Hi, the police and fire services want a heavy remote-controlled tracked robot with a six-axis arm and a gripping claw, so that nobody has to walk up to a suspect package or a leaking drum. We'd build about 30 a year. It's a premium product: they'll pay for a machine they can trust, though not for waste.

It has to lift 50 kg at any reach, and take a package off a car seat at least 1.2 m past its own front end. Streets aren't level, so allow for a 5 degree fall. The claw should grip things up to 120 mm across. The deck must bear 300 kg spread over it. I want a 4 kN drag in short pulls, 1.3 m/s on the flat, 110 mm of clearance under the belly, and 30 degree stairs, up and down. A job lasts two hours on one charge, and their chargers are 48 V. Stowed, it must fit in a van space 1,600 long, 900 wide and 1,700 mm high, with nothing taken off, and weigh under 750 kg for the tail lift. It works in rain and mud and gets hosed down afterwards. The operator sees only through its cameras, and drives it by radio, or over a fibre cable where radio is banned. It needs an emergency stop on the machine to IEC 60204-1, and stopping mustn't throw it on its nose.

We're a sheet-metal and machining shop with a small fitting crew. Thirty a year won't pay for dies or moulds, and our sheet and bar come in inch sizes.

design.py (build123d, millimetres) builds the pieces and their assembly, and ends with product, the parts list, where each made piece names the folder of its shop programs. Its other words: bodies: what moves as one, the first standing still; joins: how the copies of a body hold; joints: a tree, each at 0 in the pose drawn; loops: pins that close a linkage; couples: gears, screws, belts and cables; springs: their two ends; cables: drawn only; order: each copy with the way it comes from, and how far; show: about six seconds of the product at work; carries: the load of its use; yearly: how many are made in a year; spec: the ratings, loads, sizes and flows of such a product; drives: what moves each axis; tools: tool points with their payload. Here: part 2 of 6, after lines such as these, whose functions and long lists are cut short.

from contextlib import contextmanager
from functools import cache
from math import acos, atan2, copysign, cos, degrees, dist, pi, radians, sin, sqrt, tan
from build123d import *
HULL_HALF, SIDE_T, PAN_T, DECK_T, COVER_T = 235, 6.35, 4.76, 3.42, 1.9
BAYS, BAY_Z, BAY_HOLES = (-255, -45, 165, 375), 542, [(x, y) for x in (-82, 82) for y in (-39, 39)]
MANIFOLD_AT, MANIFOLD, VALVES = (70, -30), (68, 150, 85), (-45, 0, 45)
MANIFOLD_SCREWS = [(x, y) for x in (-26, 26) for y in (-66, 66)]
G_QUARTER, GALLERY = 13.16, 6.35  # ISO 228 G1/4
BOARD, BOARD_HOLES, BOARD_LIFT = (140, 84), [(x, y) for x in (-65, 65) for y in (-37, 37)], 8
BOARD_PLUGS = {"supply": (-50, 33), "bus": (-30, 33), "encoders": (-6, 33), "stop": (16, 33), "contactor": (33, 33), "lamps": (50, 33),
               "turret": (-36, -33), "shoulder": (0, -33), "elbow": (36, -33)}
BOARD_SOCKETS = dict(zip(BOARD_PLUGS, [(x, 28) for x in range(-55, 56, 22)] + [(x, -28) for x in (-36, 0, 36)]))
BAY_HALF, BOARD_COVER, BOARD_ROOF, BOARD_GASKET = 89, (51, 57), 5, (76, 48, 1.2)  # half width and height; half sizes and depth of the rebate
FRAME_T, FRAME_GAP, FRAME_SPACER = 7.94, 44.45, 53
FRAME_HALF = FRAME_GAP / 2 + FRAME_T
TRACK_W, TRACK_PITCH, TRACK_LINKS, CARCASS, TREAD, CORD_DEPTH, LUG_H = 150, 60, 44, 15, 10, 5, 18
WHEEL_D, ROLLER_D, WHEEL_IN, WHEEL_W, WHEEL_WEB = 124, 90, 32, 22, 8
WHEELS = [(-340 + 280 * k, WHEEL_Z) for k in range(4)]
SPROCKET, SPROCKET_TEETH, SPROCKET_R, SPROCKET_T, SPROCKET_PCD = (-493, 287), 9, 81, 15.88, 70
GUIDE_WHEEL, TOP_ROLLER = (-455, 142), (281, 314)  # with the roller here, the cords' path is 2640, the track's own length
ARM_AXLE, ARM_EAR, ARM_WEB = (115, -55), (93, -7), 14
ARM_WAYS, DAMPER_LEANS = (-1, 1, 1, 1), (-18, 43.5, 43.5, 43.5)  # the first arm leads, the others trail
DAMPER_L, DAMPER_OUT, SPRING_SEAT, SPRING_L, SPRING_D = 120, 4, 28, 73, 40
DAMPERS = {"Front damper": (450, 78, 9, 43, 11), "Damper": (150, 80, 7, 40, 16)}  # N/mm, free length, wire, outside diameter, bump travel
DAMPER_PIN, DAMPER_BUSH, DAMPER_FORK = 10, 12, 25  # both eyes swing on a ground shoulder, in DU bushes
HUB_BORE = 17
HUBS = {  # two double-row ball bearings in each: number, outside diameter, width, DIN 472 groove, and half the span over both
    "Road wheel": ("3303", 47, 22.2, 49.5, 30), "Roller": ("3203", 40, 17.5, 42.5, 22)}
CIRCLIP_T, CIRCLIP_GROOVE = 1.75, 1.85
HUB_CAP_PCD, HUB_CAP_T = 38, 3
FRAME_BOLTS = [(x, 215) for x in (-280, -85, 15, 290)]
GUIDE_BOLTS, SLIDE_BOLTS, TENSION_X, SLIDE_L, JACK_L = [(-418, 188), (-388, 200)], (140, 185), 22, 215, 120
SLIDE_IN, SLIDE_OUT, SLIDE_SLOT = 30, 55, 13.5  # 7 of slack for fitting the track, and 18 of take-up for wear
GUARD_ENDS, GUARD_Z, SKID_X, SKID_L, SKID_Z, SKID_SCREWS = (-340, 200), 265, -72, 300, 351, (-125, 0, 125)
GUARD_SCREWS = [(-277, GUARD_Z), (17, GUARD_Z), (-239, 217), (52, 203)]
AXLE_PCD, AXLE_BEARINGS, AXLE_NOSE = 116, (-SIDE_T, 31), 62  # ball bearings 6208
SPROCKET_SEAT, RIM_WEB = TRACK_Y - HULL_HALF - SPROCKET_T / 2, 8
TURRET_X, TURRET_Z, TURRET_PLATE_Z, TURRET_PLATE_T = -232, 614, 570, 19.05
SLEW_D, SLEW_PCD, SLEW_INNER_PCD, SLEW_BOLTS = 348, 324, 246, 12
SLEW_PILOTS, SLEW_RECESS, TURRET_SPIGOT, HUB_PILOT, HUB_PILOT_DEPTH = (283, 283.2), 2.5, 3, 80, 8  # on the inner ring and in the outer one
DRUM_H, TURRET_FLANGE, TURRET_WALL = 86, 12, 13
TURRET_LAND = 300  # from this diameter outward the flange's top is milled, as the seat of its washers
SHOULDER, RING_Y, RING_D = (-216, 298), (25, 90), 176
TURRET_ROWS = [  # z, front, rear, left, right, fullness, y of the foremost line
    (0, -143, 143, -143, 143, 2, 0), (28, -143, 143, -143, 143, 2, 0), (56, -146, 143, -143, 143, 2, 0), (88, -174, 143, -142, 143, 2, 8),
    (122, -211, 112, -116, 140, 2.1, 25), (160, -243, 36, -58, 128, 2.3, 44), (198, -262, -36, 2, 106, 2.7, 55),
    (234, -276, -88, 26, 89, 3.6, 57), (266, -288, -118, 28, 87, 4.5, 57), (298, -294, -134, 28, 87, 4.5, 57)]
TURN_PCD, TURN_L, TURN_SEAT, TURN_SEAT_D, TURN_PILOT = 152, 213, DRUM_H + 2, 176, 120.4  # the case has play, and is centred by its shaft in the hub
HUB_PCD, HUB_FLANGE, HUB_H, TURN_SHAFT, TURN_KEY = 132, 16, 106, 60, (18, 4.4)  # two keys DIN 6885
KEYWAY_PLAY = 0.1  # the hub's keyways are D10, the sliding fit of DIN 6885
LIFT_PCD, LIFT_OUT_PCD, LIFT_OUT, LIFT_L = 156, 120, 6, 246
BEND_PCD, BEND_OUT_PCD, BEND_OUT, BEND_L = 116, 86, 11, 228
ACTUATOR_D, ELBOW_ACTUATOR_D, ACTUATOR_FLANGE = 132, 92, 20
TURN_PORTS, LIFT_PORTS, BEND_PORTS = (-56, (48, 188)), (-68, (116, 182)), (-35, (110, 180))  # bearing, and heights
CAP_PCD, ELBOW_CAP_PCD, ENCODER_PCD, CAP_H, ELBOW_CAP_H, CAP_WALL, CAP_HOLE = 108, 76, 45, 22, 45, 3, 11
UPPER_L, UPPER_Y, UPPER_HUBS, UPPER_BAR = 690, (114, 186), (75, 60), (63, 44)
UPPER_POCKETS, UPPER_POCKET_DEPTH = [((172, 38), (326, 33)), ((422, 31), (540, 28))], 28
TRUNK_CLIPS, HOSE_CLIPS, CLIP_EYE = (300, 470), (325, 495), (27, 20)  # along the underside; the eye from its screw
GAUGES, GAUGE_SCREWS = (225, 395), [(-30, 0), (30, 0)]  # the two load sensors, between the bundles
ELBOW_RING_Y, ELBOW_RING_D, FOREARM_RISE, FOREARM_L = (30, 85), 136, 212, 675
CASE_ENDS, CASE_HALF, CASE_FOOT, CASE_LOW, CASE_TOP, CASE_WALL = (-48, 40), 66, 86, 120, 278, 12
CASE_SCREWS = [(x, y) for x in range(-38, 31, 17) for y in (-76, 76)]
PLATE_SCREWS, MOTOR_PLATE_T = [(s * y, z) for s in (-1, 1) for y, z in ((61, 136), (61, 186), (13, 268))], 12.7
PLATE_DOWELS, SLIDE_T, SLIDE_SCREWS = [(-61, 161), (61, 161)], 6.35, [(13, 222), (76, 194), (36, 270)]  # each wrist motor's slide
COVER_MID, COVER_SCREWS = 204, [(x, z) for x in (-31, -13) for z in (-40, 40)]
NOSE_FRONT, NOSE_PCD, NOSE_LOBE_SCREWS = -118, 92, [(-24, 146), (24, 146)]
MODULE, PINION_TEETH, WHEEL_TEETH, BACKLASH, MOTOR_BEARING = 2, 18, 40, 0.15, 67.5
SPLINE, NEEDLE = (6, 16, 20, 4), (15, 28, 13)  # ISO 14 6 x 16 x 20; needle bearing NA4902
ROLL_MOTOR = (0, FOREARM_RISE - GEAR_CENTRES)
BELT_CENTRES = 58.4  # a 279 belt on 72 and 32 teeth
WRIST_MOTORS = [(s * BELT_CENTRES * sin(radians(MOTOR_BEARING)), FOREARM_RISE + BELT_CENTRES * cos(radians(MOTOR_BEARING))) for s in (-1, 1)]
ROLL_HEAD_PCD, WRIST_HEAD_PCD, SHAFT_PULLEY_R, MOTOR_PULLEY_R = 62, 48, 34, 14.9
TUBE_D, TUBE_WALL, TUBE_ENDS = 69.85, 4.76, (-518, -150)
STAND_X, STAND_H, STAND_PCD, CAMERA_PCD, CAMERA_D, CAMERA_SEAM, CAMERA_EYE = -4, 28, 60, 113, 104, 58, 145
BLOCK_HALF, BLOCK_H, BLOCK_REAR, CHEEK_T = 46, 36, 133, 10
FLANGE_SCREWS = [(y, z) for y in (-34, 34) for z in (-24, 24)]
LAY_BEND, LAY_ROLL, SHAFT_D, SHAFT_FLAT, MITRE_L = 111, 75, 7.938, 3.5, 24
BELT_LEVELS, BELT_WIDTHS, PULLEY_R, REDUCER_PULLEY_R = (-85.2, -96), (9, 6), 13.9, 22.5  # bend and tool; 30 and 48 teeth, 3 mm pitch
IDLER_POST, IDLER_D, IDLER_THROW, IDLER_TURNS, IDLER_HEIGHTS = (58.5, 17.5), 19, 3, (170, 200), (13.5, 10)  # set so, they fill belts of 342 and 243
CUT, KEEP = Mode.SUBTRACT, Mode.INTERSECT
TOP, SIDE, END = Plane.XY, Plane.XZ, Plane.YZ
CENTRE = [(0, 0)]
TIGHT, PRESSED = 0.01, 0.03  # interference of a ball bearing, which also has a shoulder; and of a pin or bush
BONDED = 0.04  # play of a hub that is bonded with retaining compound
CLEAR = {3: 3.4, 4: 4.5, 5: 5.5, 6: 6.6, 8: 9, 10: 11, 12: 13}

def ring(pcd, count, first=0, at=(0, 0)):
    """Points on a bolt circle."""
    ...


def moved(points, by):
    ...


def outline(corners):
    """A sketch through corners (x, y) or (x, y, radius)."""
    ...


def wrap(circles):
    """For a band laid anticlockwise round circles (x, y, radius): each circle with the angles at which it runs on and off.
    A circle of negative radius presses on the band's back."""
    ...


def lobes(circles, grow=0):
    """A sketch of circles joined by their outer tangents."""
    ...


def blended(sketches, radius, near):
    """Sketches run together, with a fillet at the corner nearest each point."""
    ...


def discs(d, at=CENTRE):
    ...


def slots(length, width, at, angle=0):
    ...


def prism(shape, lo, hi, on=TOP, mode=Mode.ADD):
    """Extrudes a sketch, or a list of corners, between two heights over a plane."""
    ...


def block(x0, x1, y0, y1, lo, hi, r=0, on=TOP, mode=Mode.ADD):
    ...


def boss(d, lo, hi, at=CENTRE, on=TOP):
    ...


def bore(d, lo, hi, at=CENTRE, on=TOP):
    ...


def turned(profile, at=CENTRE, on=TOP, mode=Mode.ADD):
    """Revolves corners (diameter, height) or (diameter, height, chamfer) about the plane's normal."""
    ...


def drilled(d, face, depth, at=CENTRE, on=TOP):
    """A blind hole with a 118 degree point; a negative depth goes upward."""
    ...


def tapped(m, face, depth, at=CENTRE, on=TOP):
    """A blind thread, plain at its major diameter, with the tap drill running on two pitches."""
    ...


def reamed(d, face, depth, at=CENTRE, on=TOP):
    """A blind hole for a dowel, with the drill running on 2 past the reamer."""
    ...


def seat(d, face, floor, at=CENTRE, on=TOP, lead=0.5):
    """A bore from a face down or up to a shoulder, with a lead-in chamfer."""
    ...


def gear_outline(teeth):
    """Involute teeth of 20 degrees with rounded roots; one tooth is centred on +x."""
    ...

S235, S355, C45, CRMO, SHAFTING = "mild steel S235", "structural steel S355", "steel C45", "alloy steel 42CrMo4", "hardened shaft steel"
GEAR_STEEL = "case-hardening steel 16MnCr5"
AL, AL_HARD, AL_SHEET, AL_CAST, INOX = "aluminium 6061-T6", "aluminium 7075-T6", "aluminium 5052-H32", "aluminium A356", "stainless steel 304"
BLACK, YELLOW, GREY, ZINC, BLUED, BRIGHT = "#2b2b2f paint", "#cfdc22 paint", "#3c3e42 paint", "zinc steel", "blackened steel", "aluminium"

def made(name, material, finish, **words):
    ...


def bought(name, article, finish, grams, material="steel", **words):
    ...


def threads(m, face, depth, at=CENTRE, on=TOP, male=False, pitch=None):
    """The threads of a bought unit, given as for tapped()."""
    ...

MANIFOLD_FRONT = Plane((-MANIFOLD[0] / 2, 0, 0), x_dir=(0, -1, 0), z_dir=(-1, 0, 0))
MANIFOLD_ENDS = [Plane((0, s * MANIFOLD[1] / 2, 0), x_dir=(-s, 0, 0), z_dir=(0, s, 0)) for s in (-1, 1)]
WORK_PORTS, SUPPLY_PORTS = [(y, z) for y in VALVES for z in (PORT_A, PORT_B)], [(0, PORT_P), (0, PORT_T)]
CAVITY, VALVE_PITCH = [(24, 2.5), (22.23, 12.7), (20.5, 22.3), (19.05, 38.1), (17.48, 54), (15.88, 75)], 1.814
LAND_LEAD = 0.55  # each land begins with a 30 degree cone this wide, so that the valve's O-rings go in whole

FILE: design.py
@made("Manifold", AL, BRIGHT)
def make_manifold():  # three four-way cartridge cavities on a pressure and a tank gallery; every face with a port is milled
    w, l, h = MANIFOLD
    with BuildPart() as part:
        block(-w / 2, w / 2, -l / 2, l / 2, 0, h)
        for d, depth in CAVITY:
            bore(d, h - depth, h, [(0, y) for y in VALVES])
        for (_, depth), (d, _) in zip(CAVITY[2:], CAVITY[3:]):
            foot = h - depth - LAND_LEAD / tan(radians(30))
            turned([(0, h - depth), (d + 2 * LAND_LEAD, h - depth), (d, foot), (0, foot)], [(0, y) for y in VALVES], mode=CUT)
        for end in MANIFOLD_ENDS:
            bore(G_QUARTER, -13, 0, SUPPLY_PORTS, end)
            drilled(11.8, 0, 17, SUPPLY_PORTS, end)
        bore(GALLERY, -l, 0, SUPPLY_PORTS, MANIFOLD_ENDS[0])
        bore(G_QUARTER, -13, 0, WORK_PORTS, MANIFOLD_FRONT)
        drilled(11.8, 0, 17, WORK_PORTS, MANIFOLD_FRONT)
        bore(GALLERY, -w / 2, 0, WORK_PORTS, MANIFOLD_FRONT)
        tapped(6, 0, -14, MANIFOLD_SCREWS)
    return part.part


@made("Board plate", AL_SHEET, BRIGHT)
def make_board_plate():
    with BuildPart() as part:
        block(-BAY_HALF, BAY_HALF, -BOARD_COVER[0], BOARD_COVER[0], 0, PAN_T, 5)
        bore(CLEAR[5], 0, PAN_T, BAY_HOLES)
        bore(3, 0, PAN_T, BOARD_HOLES)
    return part.part


BOARD_ROOM, BOARD_ROOM_R = (BOARD[0] / 2 + 2.5, BOARD[1] / 2 + 2.5), 6.5
PLUG_HEIGHTS = {name: 16.5 if name in ("supply", "stop") else 9.8 for name in BOARD_PLUGS}  # JST VH and XH, mated


@made("Board cover", AL, BRIGHT)
def make_board_cover():  # seals the board in against its plate
    (half, h), (x, y, deep) = BOARD_COVER, BOARD_GASKET
    with BuildPart() as part:
        block(-BAY_HALF, BAY_HALF, -half, half, 0, h, 5)
        block(-BOARD_ROOM[0], BOARD_ROOM[0], -BOARD_ROOM[1], BOARD_ROOM[1], 0, h - BOARD_ROOF, BOARD_ROOM_R, mode=CUT)
        block(-x, x, -y, y, 0, deep, 9, mode=CUT)
        bore(CLEAR[5], 0, h, BAY_HOLES)
        bore(12.2, h - BOARD_ROOF, h, list(BOARD_SOCKETS.values()))
    return part.part


@made("Controller board", "FR4", "green plastic")
def make_controller_board():
    with BuildPart() as part:
        block(-BOARD[0] / 2, BOARD[0] / 2, -BOARD[1] / 2, BOARD[1] / 2, 0, 1.6)
        bore(3.2, 0, 1.6, BOARD_HOLES)
    return part.part


# ======================================================================= Running gear


def station(k):
    """Pivot, lower and upper damper eye of a road wheel, as (x, z)."""
    (x, z), way, lean = WHEELS[k], ARM_WAYS[k], radians(DAMPER_LEANS[k])
    pivot = (x - way * ARM_AXLE[0], z - ARM_AXLE[1])
    ear = (pivot[0] + way * ARM_EAR[0], pivot[1] + ARM_EAR[1])
    return pivot, ear, (ear[0] - way * DAMPER_L * sin(lean), ear[1] + DAMPER_L * cos(lean))


def swing(k, length):
    """How far an arm has risen, in degrees, when its damper is so long."""
    pivot, ear, eye = station(k)
    a, b = dist(pivot, ear), dist(pivot, eye)
    angle = lambda c: degrees(acos((a * a + b * b - c * c) / (2 * a * b)))
    return angle(DAMPER_L) - angle(length)


def hub_seat(kind, half, at=CENTRE):
    """One bore through an eye for both bearings, and a circlip groove behind each."""
    _, d, width, groove, span = HUBS[kind]
    for s in (-1, 1):
        seat(d - TIGHT, s * half, 0, at)
    for lo in (span - width - CIRCLIP_GROOVE, width - span):
        bore(groove, lo, lo + CIRCLIP_GROOVE, at)


@made("Frame plate", S355, BLACK)
def make_frame_plate():
    pivots, eyes = ([station(k)[n] for k in range(4)] for n in (0, 2))
    low, high, foot = 192, 291, pivots[0][1] - 19
    lug = lambda rear, front: [(rear + 46, low, 10), (rear + 19, foot, 16), (front - 19, foot, 16), (front - 46, low, 10)]
    top, end = TOP_ROLLER[1] + 20, TOP_ROLLER[0] - SLIDE_IN - 19
    ear, guide = ([(a, high, 4), (a, top, 5), (b, top, 5), (b, high, 4)] for a, b in ((TENSION_X - 20, TENSION_X + 20), (70, end)))  # the ear stands ahead to give the slide its travel
    corners = [(-434, 172, 8), (-434, 201, 10), (-372, high, 10), *ear, *guide, (318, high, 10), (408, 228, 10),
               *lug(pivots[3][0], pivots[3][0])[1:], *lug(pivots[2][0], pivots[2][0]), *lug(pivots[1][0], pivots[0][0]), (-350, low, 10), (-372, 172, 10)]
    with BuildPart() as part:
        prism(corners, 0, FRAME_T)
        bore(16, 0, FRAME_T, pivots)
        bore(DAMPER_PIN, 0, FRAME_T, eyes)
        bore(CLEAR[12], 0, FRAME_T, FRAME_BOLTS + [(x, TOP_ROLLER[1]) for x in SLIDE_BOLTS])
        bore(CLEAR[10], 0, FRAME_T, GUIDE_BOLTS)
        bore(20.4, 0, FRAME_T, [(TENSION_X, TOP_ROLLER[1])])
        bore(6, 0, FRAME_T, GUARD_SCREWS)
    return part.part


@made("Frame spacer", S235, BLUED)
def make_frame_spacer():
    with BuildPart() as part:
        turned([(CLEAR[12], 0), (43, 0, 1), (43, FRAME_SPACER, 1), (CLEAR[12], FRAME_SPACER)])
    return part.part


@made("Frame sleeve", S235, BLUED)
def make_frame_sleeve():
    with BuildPart() as part:
        turned([(CLEAR[12], -FRAME_GAP / 2), (30, -FRAME_GAP / 2, 1), (30, FRAME_GAP / 2, 1), (CLEAR[12], FRAME_GAP / 2)])
    return part.part


@made("Swing arm", S355, BLACK)
def make_swing_arm():
    half, hub = FRAME_GAP / 2 - 0.2, HUBS["Road wheel"][-1]
    with BuildPart() as part:
        prism(blended([lobes([(0, 0, 17), (*ARM_AXLE, 20)]), lobes([(*ARM_AXLE, 29.5), (*ARM_EAR, 12)])], 5, [(82, -19), (87, -64)]), -ARM_WEB / 2, ARM_WEB / 2)
        boss(32, -half, half)
        boss(57, -hub, hub, [ARM_AXLE])
        seat(18, half, -half)
        bore(DAMPER_BUSH, -ARM_WEB / 2, ARM_WEB / 2, [ARM_EAR])
        hub_seat("Road wheel", hub, [ARM_AXLE])
    return part.part


@made("Guide arm", S355, BLACK)
def make_guide_arm():
    half, bolts = FRAME_GAP / 2, moved(GUIDE_BOLTS, (-GUIDE_WHEEL[0], -GUIDE_WHEEL[1]))
    with BuildPart() as part:
        prism(lobes([(0, 0, 25), (*bolts[1], 12), (*bolts[0], 12)]), -half, half)
        bore(CLEAR[10], -half, half, bolts)
        hub_seat("Roller", half)
    return part.part


@made("Tension slide", S355, BLACK)
def make_tension_slide():
    half, first, last = FRAME_GAP / 2, SLIDE_BOLTS[0] - TOP_ROLLER[0] - SLIDE_OUT, SLIDE_BOLTS[1] - TOP_ROLLER[0] + SLIDE_IN
    with BuildPart() as part:
        prism(lobes([(0, 0, 25), (4 - SLIDE_L, 16, 4), (4 - SLIDE_L, -16, 4)]), -half, half)
        prism(slots(last - first + SLIDE_SLOT, SLIDE_SLOT, [((first + last) / 2, 0)]), -half, half, mode=CUT)
        hub_seat("Roller", half)
    return part.part


@made("Tension nut", C45, BLUED)
def make_tension_nut():
    half, end = FRAME_GAP / 2, FRAME_HALF - 0.5
    with BuildPart() as part:
        turned([(0, -end), (20, -end, 0.5), (20, -half), (27, -half, 0.5), (27, half, 0.5), (20, half), (20, end, 0.5), (0, end)])
        bore(12, -14, 14, on=END)
    return part.part


def wheel(kind, d, holes, hole_d):
    """One of a pair: its neck clamps a bearing's inner ring at z = 0."""
    back = WHEEL_IN - HUBS[kind][-1]
    front, web = back + WHEEL_W, back + WHEEL_WEB
    turned([(HUB_BORE, 0, 0.4), (24, 0, 0.4), (24, back - 1), (26, back), (d, back, 2), (d, front, 2), (d - 14, front), (d - 22, web), (HUB_BORE, web, 0.4)])
    bore(hole_d, back, front, ring(holes, 6, 30))
    bore(4, back, web, ring(HUB_CAP_PCD, 6))


@made("Road wheel", C45, GREY)
def make_road_wheel():
    with BuildPart() as part:
        wheel("Road wheel", WHEEL_D, 72, 24)
    return part.part


@made("Roller", C45, GREY)
def make_roller():
    with BuildPart() as part:
        wheel("Roller", ROLLER_D, 52, 11)
    return part.part


AXLE_HALF, AXLE_END = WHEEL_IN + WHEEL_WEB, WHEEL_IN + WHEEL_WEB + 17


@made("Wheel axle", CRMO, BLUED, threads=threads(10, AXLE_END, 15, male=True))
def make_wheel_axle():
    half, d = AXLE_HALF, HUB_BORE - 0.01
    with BuildPart() as part:
        turned([(0, -half - 6), (30, -half - 6), (30, -half), (d, -half), (d, half - 0.5, 1), (10, half - 0.5), (10, AXLE_END, 1), (0, AXLE_END)])
        block(-15, 15, -12, 12, -half - 6, AXLE_END, mode=KEEP)  # flats for a 24 spanner
    return part.part


@made("Hub cap", AL, GREY)
def make_hub_cap():  # keeps the mud off the axle's nut
    top = AXLE_END - AXLE_HALF + 1
    with BuildPart() as part:
        turned([(26, 0), (47, 0), (47, HUB_CAP_T, 0.5), (29.5, HUB_CAP_T), (29.5, top + 2, 1.5), (0, top + 2), (0, top), (26, top)])
        bore(CLEAR[4], 0, HUB_CAP_T, ring(HUB_CAP_PCD, 6))
    return part.part


GUARD_W, GUARD_H, GUARD_WALL, GUARD_T = 25.4, 50.8, 2, 3.42


@made("Guard beam", S235, GREY)
def make_guard_beam():
    w, h = GUARD_W / 2, GUARD_H / 2
    with BuildPart() as part:
        block(-h, h, -w, w, *GUARD_ENDS, 4, END)
        block(GUARD_WALL - h, h - GUARD_WALL, GUARD_WALL - w, w - GUARD_WALL, *GUARD_ENDS, 4 - GUARD_WALL, END, CUT)
        bore(10.2, -w, w, [(x, 0) for x, _ in GUARD_SCREWS[:2]])  # for the crush sleeves
    return part.part


@made("Guard plate", S355, YELLOW)
def make_guard_plate():
    with BuildPart() as part:
        prism([(-440, 285, 3), (203, 285, 3), (346, 183, 3), (48, 183, 3), (-17, 208, 3), (-341, 208, 3)], 0, GUARD_T)
        bore(CLEAR[6], 0, GUARD_T, GUARD_SCREWS)
    return part.part


@made("Skid post", S235, GREY)
def make_skid_post():
    foot, l = GUARD_Z + GUARD_H / 2 - SKID_Z, SKID_L / 2
    with BuildPart() as part:
        prism([(-20, foot), (20, foot), (20, -13, 6), (l, -13), (l, 0), (-l, 0), (-l, -13), (-20, -13, 6)], -6.35, 6.35, SIDE)
        tapped(5, 0, 9, [(x, 0) for x in SKID_SCREWS[1:2]])
        bore(5, -13, 0, [(x, 0) for x in SKID_SCREWS[::2]])
    return part.part


SKID_T = 9.53


@made("Skid", "acetal (POM)", "black plastic")
def make_skid():
    with BuildPart() as part:
        prism([(-SKID_L / 2, 0), (SKID_L / 2, 0), (SKID_L / 2 - SKID_T, SKID_T), (SKID_T - SKID_L / 2, SKID_T)], -9.53, 9.53, SIDE)
        turned([(0, 0), (CLEAR[5], 0), (CLEAR[5], SKID_T - 3.35), (12.2, SKID_T), (0, SKID_T)], [(x, 0) for x in SKID_SCREWS], mode=CUT)
    return part.part


@made("Axle housing", S355, BLUED)
def make_axle_housing():  # two 6208 bearings and a 48 x 62 lip seal; z = 0 on the hull's side
    with BuildPart() as part:
        turned([(80 - TIGHT, -SIDE_T, 0.5), (90, -SIDE_T, 0.5), (90, 0), (138, 0, 0.5), (138, 12, 1), (96, 12), (96, AXLE_NOSE, 2), (62, AXLE_NOSE, 0.5),
                (62, AXLE_BEARINGS[1] + 18), (80 - TIGHT, AXLE_BEARINGS[1] + 18)])
        bore(CLEAR[10], 0, 12, ring(AXLE_PCD, 6))
    return part.part


AXLE_KEY = (-64, -19)


@made("Sprocket shaft", CRMO, BLUED)
def make_sprocket_shaft():  # DIN 471 groove and DIN 6885 keyseat 10 x 8
    flange, shoulder, groove = SPROCKET_SEAT - 11, AXLE_BEARINGS[1] + 18, AXLE_BEARINGS[0] - 1.85
    d = 40 + TIGHT
    with BuildPart() as part:
        turned([(0, -70), (34.98, -70, 1), (34.98, -13), (d, -13, 1), (d, groove), (37.5, groove), (37.5, AXLE_BEARINGS[0]), (d, AXLE_BEARINGS[0]), (d, shoulder),
                (48, shoulder, 1), (48, flange), (94, flange, 0.5), (94, SPROCKET_SEAT, 0.5), (39.9, SPROCKET_SEAT), (39.9, SPROCKET_SEAT + 23, 1), (0, SPROCKET_SEAT + 23)])
        bore(10, flange, SPROCKET_SEAT, ring(SPROCKET_PCD, 6))
        prism(slots(AXLE_KEY[1] - AXLE_KEY[0], 10, [(0, sum(AXLE_KEY) / 2)], 90), 12.5, 18, END, CUT)
    return part.part


@made("Axle spacer", S235, BLUED)
def make_axle_spacer():
    lo, hi = AXLE_BEARINGS[0] + 18, AXLE_BEARINGS[1]
    with BuildPart() as part:
        turned([(40.2, lo, 0.4), (49, lo, 0.4), (49, hi, 0.4), (40.2, hi, 0.4)])
    return part.part


@made("Sprocket", "wear steel 450 HB", BLUED)
def make_sprocket():
    tooth = [(SPROCKET_R - 4, -13), (SPROCKET_R + 14, -5, 3), (SPROCKET_R + 14, 5, 3), (SPROCKET_R - 4, 13)]
    with BuildPart() as part:
        boss(2 * SPROCKET_R - 0.1, 0, SPROCKET_T)
        for k in range(SPROCKET_TEETH):
            prism(tooth, 0, SPROCKET_T, TOP.rotated((0, 0, 90 + 360 * k / SPROCKET_TEETH)))
        bore(40.3, 0, SPROCKET_T)
        bore(CLEAR[10], 0, SPROCKET_T, ring(SPROCKET_PCD, 6))
    return part.part


@made("Sprocket rim", S235, GREY)
def make_sprocket_rim():
    with BuildPart() as part:
        turned([(40, 0, 0.5), (104, 0), (116, 12), (116, 30, 1), (108, 30), (96, RIM_WEB), (40, RIM_WEB, 0.5)])
        bore(CLEAR[10], 0, RIM_WEB, ring(SPROCKET_PCD, 6))
    return part.part


TRACK_LOOP = [(*SPROCKET, SPROCKET_R), (*GUIDE_WHEEL, ROLLER_D / 2), (*WHEELS[0], WHEEL_D / 2), (*WHEELS[3], WHEEL_D / 2), (*TOP_ROLLER, ROLLER_D / 2)]


def track_links():
    """A place for each link on the track's inner face, with y outward; the first is on top of the sprocket."""
    runs, arcs = [], wrap(TRACK_LOOP)
    for ((x, y, r), on, off), ((x2, y2, r2), _, _) in zip(arcs, arcs[1:] + arcs[:1]):
        runs.append(((r + CORD_DEPTH) * (off - on), lambda f, x=x, y=y, r=r, on=on, off=off: (x, y, r, on + f * (off - on))))
        runs.append((sqrt(dist((x, y), (x2, y2)) ** 2 - (r - r2) ** 2), lambda f, x=x, y=y, r=r, x2=x2, y2=y2, r2=r2, off=off: (x + f * (x2 - x), y + f * (y2 - y), r + f * (r2 - r), off)))
    places = []
    for k in range(2 * TRACK_LINKS):
        s = k * TRACK_PITCH / 2
        for length, place in runs:
            if s <= length:
                x, y, r, a = place(s / length)
                places.append(Pos(x + r * cos(a), y + r * sin(a)) * Rot(0, 0, degrees(a) - 90))
                break
            s -= length
    return places[::2], places[1::2]


@bought("Track", f"rubber track {TRACK_W} x {TRACK_PITCH} x {TRACK_LINKS} with steel cords and core bars", "#4a4744 rubber", 17000, "rubber")
def make_track():
    windows, bars = track_links()
    half, outside = TRACK_W / 2, CARCASS + TREAD
    copies = lambda corners, places: Sketch([face for place in places for face in (place * outline(corners)).faces()])
    groove = [(-8, CARCASS), (8, CARCASS), (14, outside + 2), (-14, outside + 2)]
    with BuildPart() as part:
        prism(lobes(TRACK_LOOP, outside), -half, half)
        prism(lobes(TRACK_LOOP, -0.4), -half, half, mode=CUT)  # the wheels press a little into the rubber
        prism(copies(groove, windows), 0, half, mode=CUT)  # staggered tread blocks
        prism(copies(groove, bars), -half, 0, mode=CUT)
        prism(copies([(-16, -4), (16, -4), (16, outside + 2), (-16, outside + 2)], windows), -9.5, 9.5, mode=CUT)
        for lo, hi in ((-30, -11), (11, 30)):  # guide lugs
            prism(copies([(-12, 2), (-6, -LUG_H), (6, -LUG_H), (12, 2)], bars), lo, hi)
    return part.part


def coil_over(name, rate, free, wire, outside, bump):
    article, top, piston = f"coil-over damper {DAMPER_L} x {bump + DAMPER_OUT}, spring {rate} N/mm, free length {free}", SPRING_SEAT + SPRING_L, 60

    @bought(f"{name} spring", article, "#55575a paint", round(3.9 * wire ** 2, -1), "spring steel")
    def make_spring():
        with BuildPart() as part:
            with BuildLine() as coil:
                Helix(SPRING_L / 6, SPRING_L, (outside - wire) / 2)
            with BuildSketch(Plane(coil.line @ 0, z_dir=coil.line % 0)):
                Circle(wire / 2)
            sweep(is_frenet=True)
            block(-outside, outside, -outside, outside, 0.02, SPRING_L - 0.02, mode=KEEP)
        return part.part

    @bought(f"{name} body", article, BLUED, 240)
    def make_body():
        with BuildPart() as part:
            turned([(0, top + 12), (16, top + 12), (16, top + 3), (SPRING_D, top + 3), (SPRING_D, top), (24, top), (24, 50, 1), (10.1, 50),
                    (10.1, piston - DAMPER_OUT), (16.1, piston - DAMPER_OUT), (16.1, piston + 6 + bump), (0, piston + 6 + bump)])
            boss(20, 0.15 - FRAME_GAP / 2, FRAME_GAP / 2 - 0.15, [(0, DAMPER_L)], SIDE)
            bore(DAMPER_BUSH, -FRAME_GAP / 2, FRAME_GAP / 2, [(0, DAMPER_L)], SIDE)
        return part.part

    @bought(f"{name} rod", article, BLUED, 160)
    def make_rod():
        with BuildPart() as part:
            prism(lobes([(0, 0, 11), (0, 17, 9)]), -DAMPER_FORK / 2, DAMPER_FORK / 2, SIDE)
            block(-12, 12, -ARM_WEB / 2 - 0.15, ARM_WEB / 2 + 0.15, -11, 22, mode=CUT)
            turned([(0, 22), (22, 22), (SPRING_D, SPRING_SEAT - 2), (SPRING_D, SPRING_SEAT), (10, SPRING_SEAT), (10, piston), (16, piston), (16, piston + 6), (0, piston + 6)])
            bore(DAMPER_PIN, -DAMPER_FORK / 2, DAMPER_FORK / 2, on=SIDE)
        return part.part


for name, sizes in DAMPERS.items():
    coil_over(name, *sizes)

TRACTION = "right-angle gear motor 48 V 3 kW 20:1 with encoder and spring brake, IP67"


@bought("Traction gear head", TRACTION, GREY, 9500, threads=threads(10, 0, 18, ring(AXLE_PCD, 6)))
def make_traction_gear_head():  # z = 0 on the inside of the hull
    with BuildPart() as part:
        block(-68, 68, -64, 64, -160, 0, 12)
        bore(62, -8, 0)
        bore(50.2, -80, 0)
        bore(105, -52.1, -29.9)
        bore(10, -18, 0, ring(AXLE_PCD, 6))
    return part.part


@bought("Traction motor", TRACTION, BLACK, 13000)
def make_traction_motor():
    with BuildPart() as part:
        block(-62, 62, -158, -34, 68, 262, 16, END)
        boss(112, 262, 318, [(0, -96)], END)
        boss(30, 318, 330, [(0, -76), (0, -116)], END)  # power and encoder sockets
    return part.part


@bought("Traction output", TRACTION, ZINC, 1500)
def make_traction_output():
    with BuildPart() as part:
        turned([(35, -8, 0.5), (50, -8), (50, -30), (104, -30), (104, -52), (50, -52), (50, -79.8), (35, -79.8)])
        block(0, 20.9, -5, 5, -80, -8, mode=CUT)
    return part.part


# ======================================================================= Turret, upper arm and elbow

FROM_RIGHT = Plane((0, 0, 0), x_dir=(-1, 0, 0), z_dir=(0, 1, 0))


def oval(z, x0, x1, y0, y1, n, mid):
    """A level section of the turret: n is its fullness, and mid the y of its foremost point."""
    power = lambda v: copysign(abs(v) ** (2 / n), v)
    turns = [2 * pi * (k + 0.5) / 24 for k in range(24)]
    points = [((x0 + x1) / 2 + (x1 - x0) / 2 * power(cos(t)), mid + (y1 - mid if sin(t) > 0 else mid - y0) * power(sin(t)), z) for t in turns]
    return Wire([Edge.make_spline(points, periodic=True, parameters=list(range(25)))])


def turret_body(stock=0):
    """The casting, with so much stock on the faces that are machined."""
    (x, z), wall, (left, right) = SHOULDER, TURRET_WALL, RING_Y
    back = lambda d: [(-60 - d, DRUM_H - 1.4 * d), (200, DRUM_H - 1.4 * d), (200, 400), (-150 - d, 400), (-128 - d, z), (-60 - d, DRUM_H + 14)]
    add(Solid.make_loft([oval(*row) for row in TURRET_ROWS]))
    prism(back(0), -200, 200, SIDE, CUT)
    bore(184, DRUM_H, 400)
    boss(SLEW_D, 0, TURRET_FLANGE)
    if stock:
        turned([(TURRET_LAND, TURRET_FLANGE), (SLEW_D, TURRET_FLANGE), (SLEW_D, TURRET_FLANGE + stock), (TURRET_LAND + 2, TURRET_FLANGE + stock)])
    boss(SLEW_D if stock else SLEW_PILOTS[1] - 0.05, -TURRET_SPIGOT - stock, 0)  # centres the turret in the slewing ring
    boss(TURN_SEAT_D, DRUM_H - 5, TURN_SEAT + stock)
    with BuildPart(mode=Mode.PRIVATE) as room:
        add(Solid.make_loft([oval(max(h, 0) - 6 * (h == 0), x0 + wall * (1 + 0.3 * (h > 60)), x1 - wall, y0 + wall * (1 + 0.5 * (h > 100)), y1 - wall, n, mid) for h, x0, x1, y0, y1, n, mid in TURRET_ROWS]))
        block(-400, 200, -200, 200, z - RING_D / 2, 400, mode=CUT)
        bore(RING_D + 2 * wall, -200, 200, [(-x, z)], FROM_RIGHT)
        prism(back(wall), -200, 200, SIDE, CUT)
        bore(184 + 2 * wall, DRUM_H - 1.4 * wall, 400)
    add(room.part, mode=CUT)
    for lo, hi in ((-200, left), (right, 200)):
        bore(RING_D + 6, lo, hi, [(-x, z)], FROM_RIGHT)
    boss(RING_D, left - stock, right + stock, [(-x, z)], FROM_RIGHT)
    bore(ACTUATOR_D + 0.2 - 2 * stock, -100, 200, [(-x, z)], FROM_RIGHT)
    bore(TURN_PILOT - 2 * stock, 50, 120)


LIFT_SCREWS, LIFT_OUT_SCREWS = ring(LIFT_PCD, 8, 22.5), ring(LIFT_OUT_PCD, 12)
BEND_SCREWS, BEND_OUT_SCREWS = ring(BEND_PCD, 8, 22.5), ring(BEND_OUT_PCD, 10)


@made("Turret", AL_CAST, BLACK)
def make_turret():
    with BuildPart() as part:
        turret_body()
        bore(CLEAR[10], 0, TURRET_FLANGE, ring(SLEW_PCD, SLEW_BOLTS))
        bore(10, 60, TURN_SEAT, ring(TURN_PCD, 8, 22.5))
        bore(CLEAR[10], *RING_Y, moved(LIFT_SCREWS, (-SHOULDER[0], SHOULDER[1])), FROM_RIGHT)
    return part.part


@made("Reaction hub", S355, BLUED)
def make_reaction_hub():  # holds the turret actuator's shaft to the hull
    d, (w, deep) = TURN_SHAFT, TURN_KEY
    with BuildPart() as part:
        turned([(d, -3), (d + 2, -3), (d + 2, -6), (HUB_PILOT, -6, 1), (HUB_PILOT, 0), (160, 0, 1), (160, HUB_FLANGE, 1), (96, HUB_FLANGE), (96, HUB_H, 1), (d, HUB_H, 1)])
        block(-d / 2 - deep, d / 2 + deep, -(w + KEYWAY_PLAY) / 2, (w + KEYWAY_PLAY) / 2, -6, HUB_H, mode=CUT)
        bore(CLEAR[12], 0, HUB_FLANGE, ring(HUB_PCD, 8))
    return part.part


@made("Actuator cap", AL, BLACK)
def make_actuator_cap():
    with BuildPart() as part:
        turned([(62, 0, 0.5), (148, 0, 1), (148, CAP_H, 1.5), (CAP_HOLE, CAP_H), (CAP_HOLE, CAP_H - CAP_WALL), (62, CAP_H - CAP_WALL)])
        bore(CLEAR[5], 0, CAP_H, ring(CAP_PCD, 4, 45))
        bore(10, 16, CAP_H, ring(CAP_PCD, 4, 45))
    return part.part


@made("Elbow cap", AL, BLACK)
def make_elbow_cap():
    with BuildPart() as part:
        turned([(58, 0, 0.5), (126, 0, 1), (126, 20, 1.5), (52, 20), (52, ELBOW_CAP_H, 3), (CAP_HOLE, ELBOW_CAP_H), (CAP_HOLE, ELBOW_CAP_H - CAP_WALL), (42, ELBOW_CAP_H - CAP_WALL), (42, 9), (58, 9)])
        bore(CLEAR[5], 0, 20, ring(ELBOW_CAP_PCD, 4, 45))
        bore(10, 16, 20, ring(ELBOW_CAP_PCD, 4, 45))
    return part.part


GAUGE_HOLES = [p for x in GAUGES for p in moved(GAUGE_SCREWS, (x, 0))]
UNDER_ARM = Plane((0, -UPPER_BAR[0], (UPPER_Y[0] - UPPER_Y[1]) / 2), x_dir=(UPPER_L, UPPER_BAR[0] - UPPER_BAR[1], 0), z_dir=(UPPER_BAR[0] - UPPER_BAR[1], -UPPER_L, 0))

@made("Upper arm", AL_HARD, BLACK)
def make_upper_arm():  # z = 0 on the face toward the actuators, +z to the left
    t, (big, small), (deep, shallow) = UPPER_Y[1] - UPPER_Y[0], UPPER_HUBS, UPPER_BAR
    ends = [(0, 0), (UPPER_L, 0)]
    bar = outline([(0, -deep), (UPPER_L, -shallow), (UPPER_L, shallow), (0, deep)])
    with BuildPart() as part:
        prism(blended([bar, discs(2 * big), discs(2 * small, ends[1:])], 40, [(x, s * y) for s in (-1, 1) for x, y in ((43, deep), (UPPER_L - 40, shallow))]), -t, 0)
        for (x0, r0), (x1, r1) in UPPER_POCKETS:
            for lo in (-UPPER_POCKET_DEPTH, -t):
                prism(lobes([(x0, 0, r0), (x1, 0, r1)]), lo, lo + UPPER_POCKET_DEPTH, mode=CUT)
        for end, pilot, hole, screws, m, sunk in zip(ends, (140.1, 104.1), (84, 56), (LIFT_OUT_SCREWS, BEND_OUT_SCREWS), (10, 8), (8, 6)):
            seat(pilot, 0, -2, [end])
            bore(hole, -t, 0, [end])
            bore(CLEAR[m], -t, 0, moved(screws, end))
            bore(1.5 * m + 2, -t, sunk - t, moved(screws, end))
        tapped(6, 0, 13, [(x, 0) for x in TRUNK_CLIPS + HOSE_CLIPS] + GAUGE_HOLES, UNDER_ARM)
    return part.part


@made("Elbow bracket", AL, BLACK)
def make_elbow_bracket():
    (left, right), (front, rear), r = ELBOW_RING_Y, CASE_ENDS, ELBOW_RING_D / 2
    neck = outline([(-rear, 0), (-front, 0), (-front, CASE_LOW), (-rear, CASE_LOW)])
    with BuildPart() as part:
        prism(blended([discs(2 * r), neck], 12, [(-rear, 55), (-front, 48)]), -CASE_FOOT, right, FROM_RIGHT)
        with BuildSketch(END) as throat:
            with BuildLine():
                Polyline((-CASE_FOOT, 104), (-CASE_FOOT, -r), (left, -r), (left, 72))
                ThreePointArc((left, 72), (left - 4, 82), (left - 14, 88))
                ThreePointArc((left - 14, 88), (-35, 100), (-CASE_FOOT, 104))
            make_face()
        extrude(throat.sketch, amount=r, both=True, mode=CUT)
        seat(ELBOW_ACTUATOR_D + 0.2, right, left, on=FROM_RIGHT)
        bore(CLEAR[8], left, right, BEND_SCREWS, FROM_RIGHT)
        bore(8, 100, CASE_LOW, [p for p in CASE_SCREWS if p[1] < 0])
        tapped(8, CASE_LOW, 20, [p for p in CASE_SCREWS if p[1] > 0])
    return part.part


def port_face(bearing, d):
    return Plane((0, 0, 0), x_dir=(-sin(radians(bearing)), cos(radians(bearing)), 0), z_dir=(cos(radians(bearing)), sin(radians(bearing)), 0)).offset(d / 2 - 2)


def actuator_threads(d, length, cap_pcd, ports):
    return (threads(5, length, 12, ring(cap_pcd, 4, 45)) + threads(3, length, 8, ring(ENCODER_PCD, 2))
            + threads(G_QUARTER, 0, 12, [(0, z) for z in ports[1]], port_face(ports[0], d), pitch=1.337))


def actuator_case(d, flange, length, cap_pcd, ports):
    """z = 0 on the flange's face toward the output."""
    turned([(12.2, length), (d, length, 1), (d, ACTUATOR_FLANGE), (flange, ACTUATOR_FLANGE, 1), (flange, 0, 1), (d / 2 + 0.2, 0), (d / 2 + 0.2, length - 40.2), (d / 2 + 16, length - 40.2),
            (d / 2 + 16, length - 25), (12.2, length - 25)])
    bore(5, length - 12, length, ring(cap_pcd, 4, 45))
    bore(3, length - 8, length, ring(ENCODER_PCD, 2))
    for size, lo, hi in ((24, 0, 3), (G_QUARTER, -12, 0)):
        bore(size, lo, hi, [(0, z) for z in ports[1]], port_face(ports[0], d))


def actuator_shaft(d, flange, face, gap, length):
    """Its tail carries the encoder's magnet."""
    turned([(0, -face), (flange, -face, 0.5), (flange, -gap), (d / 2, -gap), (d / 2, length - 40), (d / 2 + 15, length - 40), (d / 2 + 15, length - 25.2), (12, length - 25.2),
            (12, length - 1), (0, length - 1)])


TURN, LIFT, BEND = (f"helical hydraulic rotary actuator {size} at 21 MPa with counterbalance valves" for size in ("1700 Nm 180 deg", "2500 Nm 220 deg", "1300 Nm 180 deg"))


@bought("Turret actuator", TURN, BLACK, 14500, threads=actuator_threads(ACTUATOR_D, TURN_L, CAP_PCD, TURN_PORTS))
def make_turret_actuator():
    with BuildPart() as part:
        actuator_case(ACTUATOR_D, 172, TURN_L, CAP_PCD, TURN_PORTS)
        turned([(ACTUATOR_D / 2 + 0.2, -6), (120, -6, 1), (120, 0), (ACTUATOR_D / 2 + 0.2, 0)])
        bore(CLEAR[10], 0, ACTUATOR_FLANGE, ring(TURN_PCD, 8, 22.5))
    return part.part


@bought("Turret actuator shaft", TURN, ZINC, 7500)
def make_turret_actuator_shaft():
    r, (w, deep) = TURN_SHAFT / 2, TURN_KEY
    with BuildPart() as part:
        actuator_shaft(ACTUATOR_D, 100, 20, 6.2, TURN_L)
        turned([(0, -128), (2 * r - 0.04, -128, 1.5), (2 * r - 0.04, -20), (0, -20)])
        prism(slots(95, w - 0.04, [(0, -75)], 90), -r - deep + 0.4, r + deep - 0.4, END)
    return part.part


@bought("Shoulder actuator", LIFT, BLACK, 17500, threads=actuator_threads(ACTUATOR_D, LIFT_L, CAP_PCD, LIFT_PORTS) + threads(10, ACTUATOR_FLANGE, ACTUATOR_FLANGE, LIFT_SCREWS))
def make_shoulder_actuator():
    with BuildPart() as part:
        actuator_case(ACTUATOR_D, RING_D + 4, LIFT_L, CAP_PCD, LIFT_PORTS)
        bore(140.4, 0, 14)
        bore(10, 0, ACTUATOR_FLANGE, LIFT_SCREWS)
    return part.part


@bought("Shoulder actuator shaft", LIFT, ZINC, 8000, threads=threads(10, -LIFT_OUT, -19, LIFT_OUT_SCREWS))
def make_shoulder_actuator_shaft():
    with BuildPart() as part:
        actuator_shaft(ACTUATOR_D, 140, LIFT_OUT, -13.8, LIFT_L)
        bore(10, -LIFT_OUT, 19 - LIFT_OUT, LIFT_OUT_SCREWS)
    return part.part


@bought("Elbow actuator", BEND, BLACK, 8500, threads=actuator_threads(ELBOW_ACTUATOR_D, BEND_L, ELBOW_CAP_PCD, BEND_PORTS) + threads(8, ACTUATOR_FLANGE, ACTUATOR_FLANGE, BEND_SCREWS))
def make_elbow_actuator():
    with BuildPart() as part:
        actuator_case(ELBOW_ACTUATOR_D, ELBOW_RING_D, BEND_L, ELBOW_CAP_PCD, BEND_PORTS)
        bore(104.4, 0, 9)
        bore(8, 0, ACTUATOR_FLANGE, BEND_SCREWS)
    return part.part


@bought("Elbow actuator shaft", BEND, ZINC, 3800, threads=threads(8, -BEND_OUT, -19, BEND_OUT_SCREWS))
def make_elbow_actuator_shaft():
    with BuildPart() as part:
        actuator_shaft(ELBOW_ACTUATOR_D, 104, BEND_OUT, -8.8, BEND_L)
        bore(8, -BEND_OUT, 19 - BEND_OUT, BEND_OUT_SCREWS)
    return part.part


SLEW = "sealed four-point slewing ring bearing 220 x 348 x 44, with centring diameters"


@bought("Slewing inner ring", SLEW, BLUED, 6600)
def make_slewing_inner_ring():
    d = SLEW_PILOTS[0]
    with BuildPart() as part:
        turned([(220, 0, 1), (d, 0, 0.5), (d, 17), (291, 21), (d, 25), (d, 38), (220, 38, 1)])
        bore(CLEAR[10], 0, 38, ring(SLEW_INNER_PCD, SLEW_BOLTS))
        bore(17.5, 27, 38, ring(SLEW_INNER_PCD, SLEW_BOLTS))
    return part.part


@bought("Slewing outer ring", SLEW, BLUED, 9000, threads=threads(10, TURRET_Z - TURRET_PLATE_Z, 24, ring(SLEW_PCD, SLEW_BOLTS)))
def make_slewing_outer_ring():
    top, d = TURRET_Z - TURRET_PLATE_Z, SLEW_PILOTS[1]
    with BuildPart() as part:
        turned([(d, 5), (SLEW_D, 5, 1), (SLEW_D, top, 1), (d, top, 0.5), (d, 25.05), (291.3, 21), (d, 16.95)])
        bore(10, top - 24, top, ring(SLEW_PCD, SLEW_BOLTS))
    return part.part


# ======================================================================= Gear case and forearm; planes END have their normal along the forearm

AXIS_AT = (0, FOREARM_RISE)
NOSE_BOLTS = ring(NOSE_PCD, 6, 0)
ROLL_BEARING_W, CUP_W, CUP_SEAT = 20, 15.5, 75 - PRESSED  # tapered roller bearings ISO 355 32009 X, back to back
NOSE_SHOULDER, NOSE_PILOT, NOSE_SPIGOT = 67, 80, 3  # the bore between the two cups, and the spigot into the gear case
ROLL_BEARINGS = (NOSE_FRONT, CASE_ENDS[0] + NOSE_SPIGOT - ROLL_BEARING_W)
ROLL_GEAR, BEND_GEAR, TOOL_GEAR = (-34, -4), (10, 20), (24, 34)  # where the wheel and the two pulleys lie
NEEDLE_X = CASE_ENDS[0] - 3
MOTOR_FACE = CASE_ENDS[1] + MOTOR_PLATE_T
SLIDE_FACE = MOTOR_FACE + SLIDE_T
CASE_OUTLINE = lambda half, shoulder: [(half, shoulder), (half - 16, CASE_TOP), (16 - half, CASE_TOP), (-half, shoulder)]


@made("Gear case", AL, BLACK)
def make_gear_case():
    (front, rear), half, floor = CASE_ENDS, CASE_HALF, CASE_ENDS[0] + CASE_WALL
    foot = [(-half, CASE_LOW + 10), (-CASE_FOOT, CASE_LOW + 10), (-CASE_FOOT, CASE_LOW), (CASE_FOOT, CASE_LOW), (CASE_FOOT, CASE_LOW + 10), (half, CASE_LOW + 10)]
    with BuildPart() as part:
        prism(foot + CASE_OUTLINE(half, CASE_TOP - 12), front, rear, END)
        block(10 - half, half - 10, CASE_LOW + 10, CASE_TOP - 20, floor, rear, 10, END, CUT)
        block(-half, half, FOREARM_RISE - 6, CASE_TOP - 20, -4, rear, 0, END, CUT)  # windows for the motor pulleys
        seat(NOSE_PILOT, front, front + NOSE_SPIGOT + 0.5, [AXIS_AT], END)
        bore(69, front, floor, [AXIS_AT], END)
        seat(NEEDLE[1] - TIGHT, front, NEEDLE_X + NEEDLE[2], [ROLL_MOTOR], END)
        bore(24, front, floor, [ROLL_MOTOR], END)
        bore(6, front, floor, moved(NOSE_BOLTS, AXIS_AT) + NOSE_LOBE_SCREWS, END)
        tapped(5, rear, 14, PLATE_SCREWS, END)
        reamed(6 - PRESSED, rear, 8, PLATE_DOWELS, END)
        bore(CLEAR[8], CASE_LOW, CASE_LOW + 10, CASE_SCREWS)
        bore(5, CASE_TOP - 20, CASE_TOP, ring(STAND_PCD, 4, 45, (STAND_X, 0)))
        for lo in (-half, half - 10):
            bore(5, lo, lo + 10, moved(COVER_SCREWS, (0, COVER_MID)), SIDE)
    return part.part


@made("Gear case cover", AL, BLACK)
def make_gear_case_cover():
    with BuildPart() as part:
        block(CASE_ENDS[0] + 4, CASE_ENDS[1], -58, 58, 0, 22, 4)
        block(-4, CASE_ENDS[1] + 10, -52, 52, 0, 14, 9, mode=CUT)
        bore(CLEAR[5], 0, 22, COVER_SCREWS)
        bore(10, 16, 22, COVER_SCREWS)
    return part.part


@made("Motor plate", AL, BRIGHT)
def make_motor_plate():
    half, roll_screws = CASE_HALF + 22, ring(ROLL_HEAD_PCD, 4, 45, ROLL_MOTOR)
    side = [(CASE_HALF, CASE_LOW - 4, 3), (CASE_HALF, COVER_MID - 58, 3), (half, COVER_MID - 58, 3), (half, CASE_TOP - 12, 3), (CASE_HALF - 16, CASE_TOP, 3)]
    with BuildPart() as part:
        prism(side + [(-y, z, r) for y, z, r in side[::-1]], 0, MOTOR_PLATE_T)
        bore(CLEAR[5], 0, MOTOR_PLATE_T, PLATE_SCREWS)
        bore(6.03, 0, MOTOR_PLATE_T, PLATE_DOWELS)
        bore(40.05, 0, MOTOR_PLATE_T, [ROLL_MOTOR])
        bore(CLEAR[6], 0, MOTOR_PLATE_T, roll_screws)
        bore(11, 0, 6.7, roll_screws)
        bore(24, 0, MOTOR_PLATE_T, WRIST_MOTORS)  # room for the wrist motors' shafts and screws to slide
        bore(13, 0, MOTOR_PLATE_T, [p for at in WRIST_MOTORS for p in ring(WRIST_HEAD_PCD, 4, 45, at)])
        bore(5, 0, MOTOR_PLATE_T, [(s * y, z) for s in (-1, 1) for y, z in SLIDE_SCREWS])
    return part.part


@made("Motor slide", AL_SHEET, BRIGHT)
def make_motor_slide():  # carries a wrist motor, and is drawn outward to tension its belt
    (y, z), half = WRIST_MOTORS[1], SLIDE_T / 2
    with BuildPart() as part:
        inner, low, high = ((*p, 7.5) for p in SLIDE_SCREWS)
        prism(lobes([inner, (y - 22, z - 24, 8), low, (y + 24, z + 23, 8), high]), -half, half)
        prism(slots(9.5, CLEAR[5], SLIDE_SCREWS, 90 - MOTOR_BEARING), -half, half, mode=CUT)
        bore(32.05, -half, half, [(y, z)])
        bore(CLEAR[5], -half, half, ring(WRIST_HEAD_PCD, 4, 45, (y, z)))
    return part.part


@made("Forearm nose", AL, BLACK)
def make_forearm_nose():
    lobe = [(x, z, 10) for x, z in NOSE_LOBE_SCREWS]
    with BuildPart() as part:
        prism(lobes([(*AXIS_AT, 56), *lobe]), NOSE_FRONT, CASE_ENDS[0])
        boss(NOSE_PILOT - 0.04, CASE_ENDS[0], CASE_ENDS[0] + NOSE_SPIGOT, [AXIS_AT])
        seat(CUP_SEAT, NOSE_FRONT, ROLL_BEARINGS[0] + ROLL_BEARING_W, [AXIS_AT])
        seat(CUP_SEAT, CASE_ENDS[0] + NOSE_SPIGOT, ROLL_BEARINGS[1], [AXIS_AT])
        bore(NOSE_SHOULDER, NOSE_FRONT, CASE_ENDS[0], [AXIS_AT])
        bore(NEEDLE[1] + 0.4, NEEDLE_X, CASE_ENDS[0], [ROLL_MOTOR])
        bore(CLEAR[6], NOSE_FRONT, CASE_ENDS[0], moved(NOSE_BOLTS, AXIS_AT) + NOSE_LOBE_SCREWS)
    return part.part


@made("Seal cap", AL, BLACK)
def make_seal_cap():  # takes a 55 x 70 lip seal, and centres it in the nose
    with BuildPart() as part:
        turned([(70, NOSE_FRONT + NOSE_SPIGOT, 0.5), (74.9, NOSE_FRONT + NOSE_SPIGOT, 0.5), (74.9, NOSE_FRONT), (106, NOSE_FRONT, 0.5), (106, NOSE_FRONT - 10, 1), (80, NOSE_FRONT - 10), (80, NOSE_FRONT - 22, 2), (57, NOSE_FRONT - 22),
                (57, NOSE_FRONT - 17), (70, NOSE_FRONT - 17)])
        bore(CLEAR[6], NOSE_FRONT - 10, NOSE_FRONT, NOSE_BOLTS)
    return part.part


# Spindle and flange are welded into the tube with stock on their seats and faces, and the three are then ground as one, between centres.
TUBE_SEAT, SPIGOT_L, SPIGOT_BORE, ROLL_KEY, SPINDLE_END, NUT_W = 60.8, 45, 50, (-43, -7), 8, 11
TUBE_SPIGOT, TUBE_SEATS = TUBE_SEAT - 0.04, [(TUBE_ENDS[0], TUBE_ENDS[0] + SPIGOT_L + 2), (TUBE_ENDS[1] - SPIGOT_L - 2, TUBE_ENDS[1])]


@made("Roll spindle", S355, BLACK, threads=threads(40, SPINDLE_END, NUT_W, male=True, pitch=1.5))
def make_roll_spindle():  # thread M40 x 1.5 for the nut, two keyseats 12 x 8, seat for a 6802
    end, neck, relief = TUBE_ENDS[1], ROLL_BEARINGS[1] + ROLL_BEARING_W - 1, SPINDLE_END - NUT_W
    with BuildPart() as part:
        turned([(20, end - 5), (SPIGOT_BORE, end - 5), (SPIGOT_BORE, end - SPIGOT_L), (TUBE_SPIGOT, end - SPIGOT_L, 1), (TUBE_SPIGOT, end), (TUBE_D, end), (TUBE_D, end + 8, 1), (55, end + 8), (55, NOSE_FRONT, 1), (45 + TIGHT, NOSE_FRONT), (45 + TIGHT, neck, 1),
                (40, neck), (40, relief - 3), (37.6, relief - 3), (37.6, relief), (40, relief), (40, SPINDLE_END, 1), (24 - TIGHT, SPINDLE_END, 0.4), (24 - TIGHT, SPINDLE_END - 5), (20, SPINDLE_END - 5)])
        for lo in (15, -21):
            prism(slots(ROLL_KEY[1] - ROLL_KEY[0], 12, [(0, sum(ROLL_KEY) / 2)], 90), lo, lo + 6, END, CUT)
    return part.part


@made("Roll spacer", S235, BLUED)
def make_roll_spacer():  # its length is fitted to preload the bearings
    lo, hi = ROLL_BEARINGS[0] + ROLL_BEARING_W, ROLL_BEARINGS[1]
    with BuildPart() as part:
        turned([(45.2, lo, 0.4), (53, lo, 0.4), (53, hi, 0.4), (45.2, hi, 0.4)])
    return part.part


@made("Forearm tube", S355, BLACK)
def make_forearm_tube():
    with BuildPart() as part:
        boss(TUBE_D, *TUBE_ENDS)
        bore(TUBE_D - 2 * TUBE_WALL, *TUBE_ENDS)
        for lo, hi in TUBE_SEATS:  # ground true for the two spigots
            bore(TUBE_SEAT, lo, hi)
    return part.part


FLANGE_FACE, FLANGE_SEAT, FLANGE_PILOT = BLOCK_REAR - FOREARM_L, LAY_BEND + MITRE_L + 5 - FOREARM_L, 39.95


@made("Wrist flange", S355, BLACK)
def make_wrist_flange():  # with the seat for a 6802
    face, end, bearing = FLANGE_FACE, TUBE_ENDS[0], FLANGE_SEAT - 5
    with BuildPart() as part:
        turned([(24 - TIGHT, face - 4, 0.4), (FLANGE_PILOT, face - 4, 0.5), (FLANGE_PILOT, face), (96, face, 0.5), (96, face + 10, 1), (TUBE_D, face + 10), (TUBE_D, end), (TUBE_SPIGOT, end),
                (TUBE_SPIGOT, end + SPIGOT_L, 1), (SPIGOT_BORE, end + SPIGOT_L), (SPIGOT_BORE, end - 5), (20, end - 5), (20, bearing + 5), (24 - TIGHT, bearing + 5)])
        bore(CLEAR[6], face, face + 10, FLANGE_SCREWS)
    return part.part


def keyway(d, width, depth, lo, hi):
    """A DIN 6885 keyway toward +x."""
    block(0, d / 2 + depth, -width / 2, width / 2, lo, hi, 0.5, mode=CUT)


def spline_way(play=BONDED, spline=SPLINE):
    """The corners of one spline, toward +x."""
    r, half = spline[2] / 2 + 3 * play, (spline[3] + play) / 2
    return [(0, -half), (r, -half, 0.3), (r, half, 0.3), (0, half)]


WHEEL_BORE, PINION_BORE = 40.03, SPLINE[1] + BONDED  # ground after hardening


@made("Roll wheel", GEAR_STEEL, BLUED)
def make_roll_wheel():
    lo = ROLL_BEARINGS[1] + ROLL_BEARING_W
    with BuildPart() as part:
        prism(gear_outline(WHEEL_TEETH), *ROLL_GEAR)
        turned([(0, lo), (54, lo), (54, ROLL_GEAR[0], 1.5), (60, ROLL_GEAR[0]), (60, ROLL_GEAR[1]), (0, ROLL_GEAR[1])])
        seat(WHEEL_BORE, lo, ROLL_GEAR[1])
        block(-23.3, 23.3, -6, 6, lo, ROLL_GEAR[1], 0.5, mode=CUT)  # two keyways DIN 6885
    return part.part


@made("Roll pinion", GEAR_STEEL, BLUED)
def make_roll_pinion():
    lo, hi = ROLL_GEAR[0] - 1, ROLL_GEAR[1] + 1
    with BuildPart() as part:
        prism(gear_outline(PINION_TEETH), lo, hi)
        seat(PINION_BORE, hi, lo, lead=0.3)
        for k in range(SPLINE[0]):
            prism(spline_way(), lo, hi, TOP.rotated((0, 0, 360 * k / SPLINE[0])), CUT)
    return part.part


def belt_rim(r, teeth, width, flanged):
    """A toothed rim of 3 mm pitch, from z = 0. One pulley of each pair has no flanges, so that the belt slides on."""
    boss(2 * r, 0, width)
    bore(1.8, 0, width, ring(2 * r - 0.6, teeth))
    for lo in (0, width - 1.2) * flanged:
        boss(2 * r + 4, lo, lo + 1.2)


def shaft_pulley(name, d, collar):
    """A pulley with a collar toward -z and an M4 set screw through its rim toward +x."""
    @bought(name, f"timing pulley 3GT 72 teeth for 9 mm belt, bore {d:.2f}", BRIGHT, 110, "aluminium", threads=threads(4, 20, 20 - d / 2, [(0, 6)], END))
    def make():
        with BuildPart() as part:
            belt_rim(SHAFT_PULLEY_R, 72, 12, False)
            boss(17.6, -collar, 0)
            bore(d + BONDED, -collar, 12)
            bore(4, 0, 20, [(0, 6)], END)
            bore(4.5, 20, SHAFT_PULLEY_R, [(0, 6)], END)
        return part.part


shaft_pulley("Bend pulley", 15, BEND_GEAR[0] - 1 - SPINDLE_END)
shaft_pulley("Tool pulley", SHAFT_D, 1.5)
PINION_L = TOOL_GEAR[1] - BEND_GEAR[0] + 2


@bought("Motor pulley", "timing pulley 3GT 32 teeth for 9 mm belt, bore 14 with keyway", BRIGHT, 30, "aluminium")
def make_motor_pulley():  # the two copies face opposite ways
    with BuildPart() as part:
        belt_rim(MOTOR_PULLEY_R, 32, 12, True)
        boss(24, 12, PINION_L)
        bore(14 + BONDED, 0, PINION_L)
        keyway(14, 5, 2.3, 0, PINION_L)
    return part.part


def belt(r, far_r, centres, width, idler=None):
    for grow, mode in ((1.5, Mode.ADD), (0, CUT)):
        prism(lobes([(0, 0, r), (centres, 0, far_r)] + ([(*idler, -IDLER_D / 2 - 1.5)] if idler else []), grow), 1.5, 1.5 + width, mode=mode)


@bought("Motor belt", "timing belt 279-3GT-9", "black rubber", 6, "rubber")
def make_motor_belt():
    with BuildPart() as part:
        belt(SHAFT_PULLEY_R, MOTOR_PULLEY_R, BELT_CENTRES, 9)
    return part.part


BEND_SHAFT, TOOL_SHAFT, BEND_FLAT = (LAY_BEND + 11 - FOREARM_L, BEND_GEAR[1]), (LAY_ROLL + 8 - FOREARM_L, TOOL_GEAR[1]), 7
BEND_FLATS, TOOL_FLATS, WRIST_SHAFT, WRIST_FLATS = (13, 11), (16, 11), (BELT_LEVELS[1], -11), (23, 13)  # lengths of the flats at the two ends


def end_flats(ends, lengths, height):
    for lo, hi in ((ends[0], ends[0] + lengths[0]), (ends[1] - lengths[1], ends[1])):
        block(height, 10, -10, 10, lo, hi, mode=CUT)


@made("Bend shaft", C45, BLUED)
def make_bend_shaft():
    (lo, hi), front, rear, d = BEND_SHAFT, BEND_SHAFT[0] + 18, SPINDLE_END - 5, 15 + TIGHT
    with BuildPart() as part:
        turned([(10, lo), (d, lo, 0.3), (d, front), (15.875, front), (15.875, rear), (d, rear), (d, hi, 0.3), (10, hi), (10, hi - 14), (9.525, hi - 14), (9.525, lo + 14), (10, lo + 14)])
        end_flats(BEND_SHAFT, BEND_FLATS, BEND_FLAT)
    return part.part


@made("Tool shaft", SHAFTING, "steel")
def make_tool_shaft():
    with BuildPart() as part:
        boss(SHAFT_D, *TOOL_SHAFT)
        end_flats(TOOL_SHAFT, TOOL_FLATS, SHAFT_FLAT)
    return part.part


@made("Camera stand", AL, BLACK)
def make_camera_stand():
    with BuildPart() as part:
        turned([(24, 0), (84, 0, 1), (84, STAND_H - 8), (124, STAND_H - 8, 0.5), (124, STAND_H, 0.5), (24, STAND_H)])
        bore(CLEAR[5], 0, STAND_H, ring(STAND_PCD, 4, 45))
        bore(10, 16, STAND_H, ring(STAND_PCD, 4, 45))
        bore(4, STAND_H - 8, STAND_H, ring(CAMERA_PCD, 4, 45))
        bore(9, 0, 45, [(0, 10)], END)
    return part.part


def gear_head(size, pilot, pcd, m, length, shaft):
    """A planetary head from its mounting face along +z: square flange, round body and square adapter."""
    block(-size / 2, size / 2, -size / 2, size / 2, 0, 10, 6)
    boss(size - 5, 10, length - 26)
    block(-size / 2, size / 2, -size / 2, size / 2, length - 26, length, 6)
    bore(8, -size / 2, 3 - size / 2, [(0, length - 13)], END)  # the plug over the clamping screw
    boss(pilot, -3, 0)
    bore(shaft + 0.1, -3, 30)
    bore(m, 0, 12, ring(pcd, 4, 45))


def servo(size, lo, hi):
    """The body of a servo motor with brake and encoder."""
    h = size / 2
    prism([(a * x, b * y) for a, b, pair in ((1, 1, 1), (-1, 1, -1), (-1, -1, 1), (1, -1, -1)) for x, y in ((h, h - 7), (h - 7, h))[::pair]], lo, hi - 28)
    for turn in range(0, 360, 90):  # a sunk panel between ribs on each face
        block(h - 1, h, 13 - h, h - 13, lo + 6, hi - 34, 0, TOP.rotated((0, 0, turn)), CUT)
    block(1 - h, h - 1, 1 - h, h - 1, hi - 28, hi, 9)


ROLL_DRIVE = "servo gear motor 48 V 750 W, 60:1 planetary 110 Nm with extended splined shaft, brake and absolute encoder"
WRIST_DRIVE = "servo gear motor 48 V 400 W, 3:1 planetary with extended shaft, brake and absolute encoder"
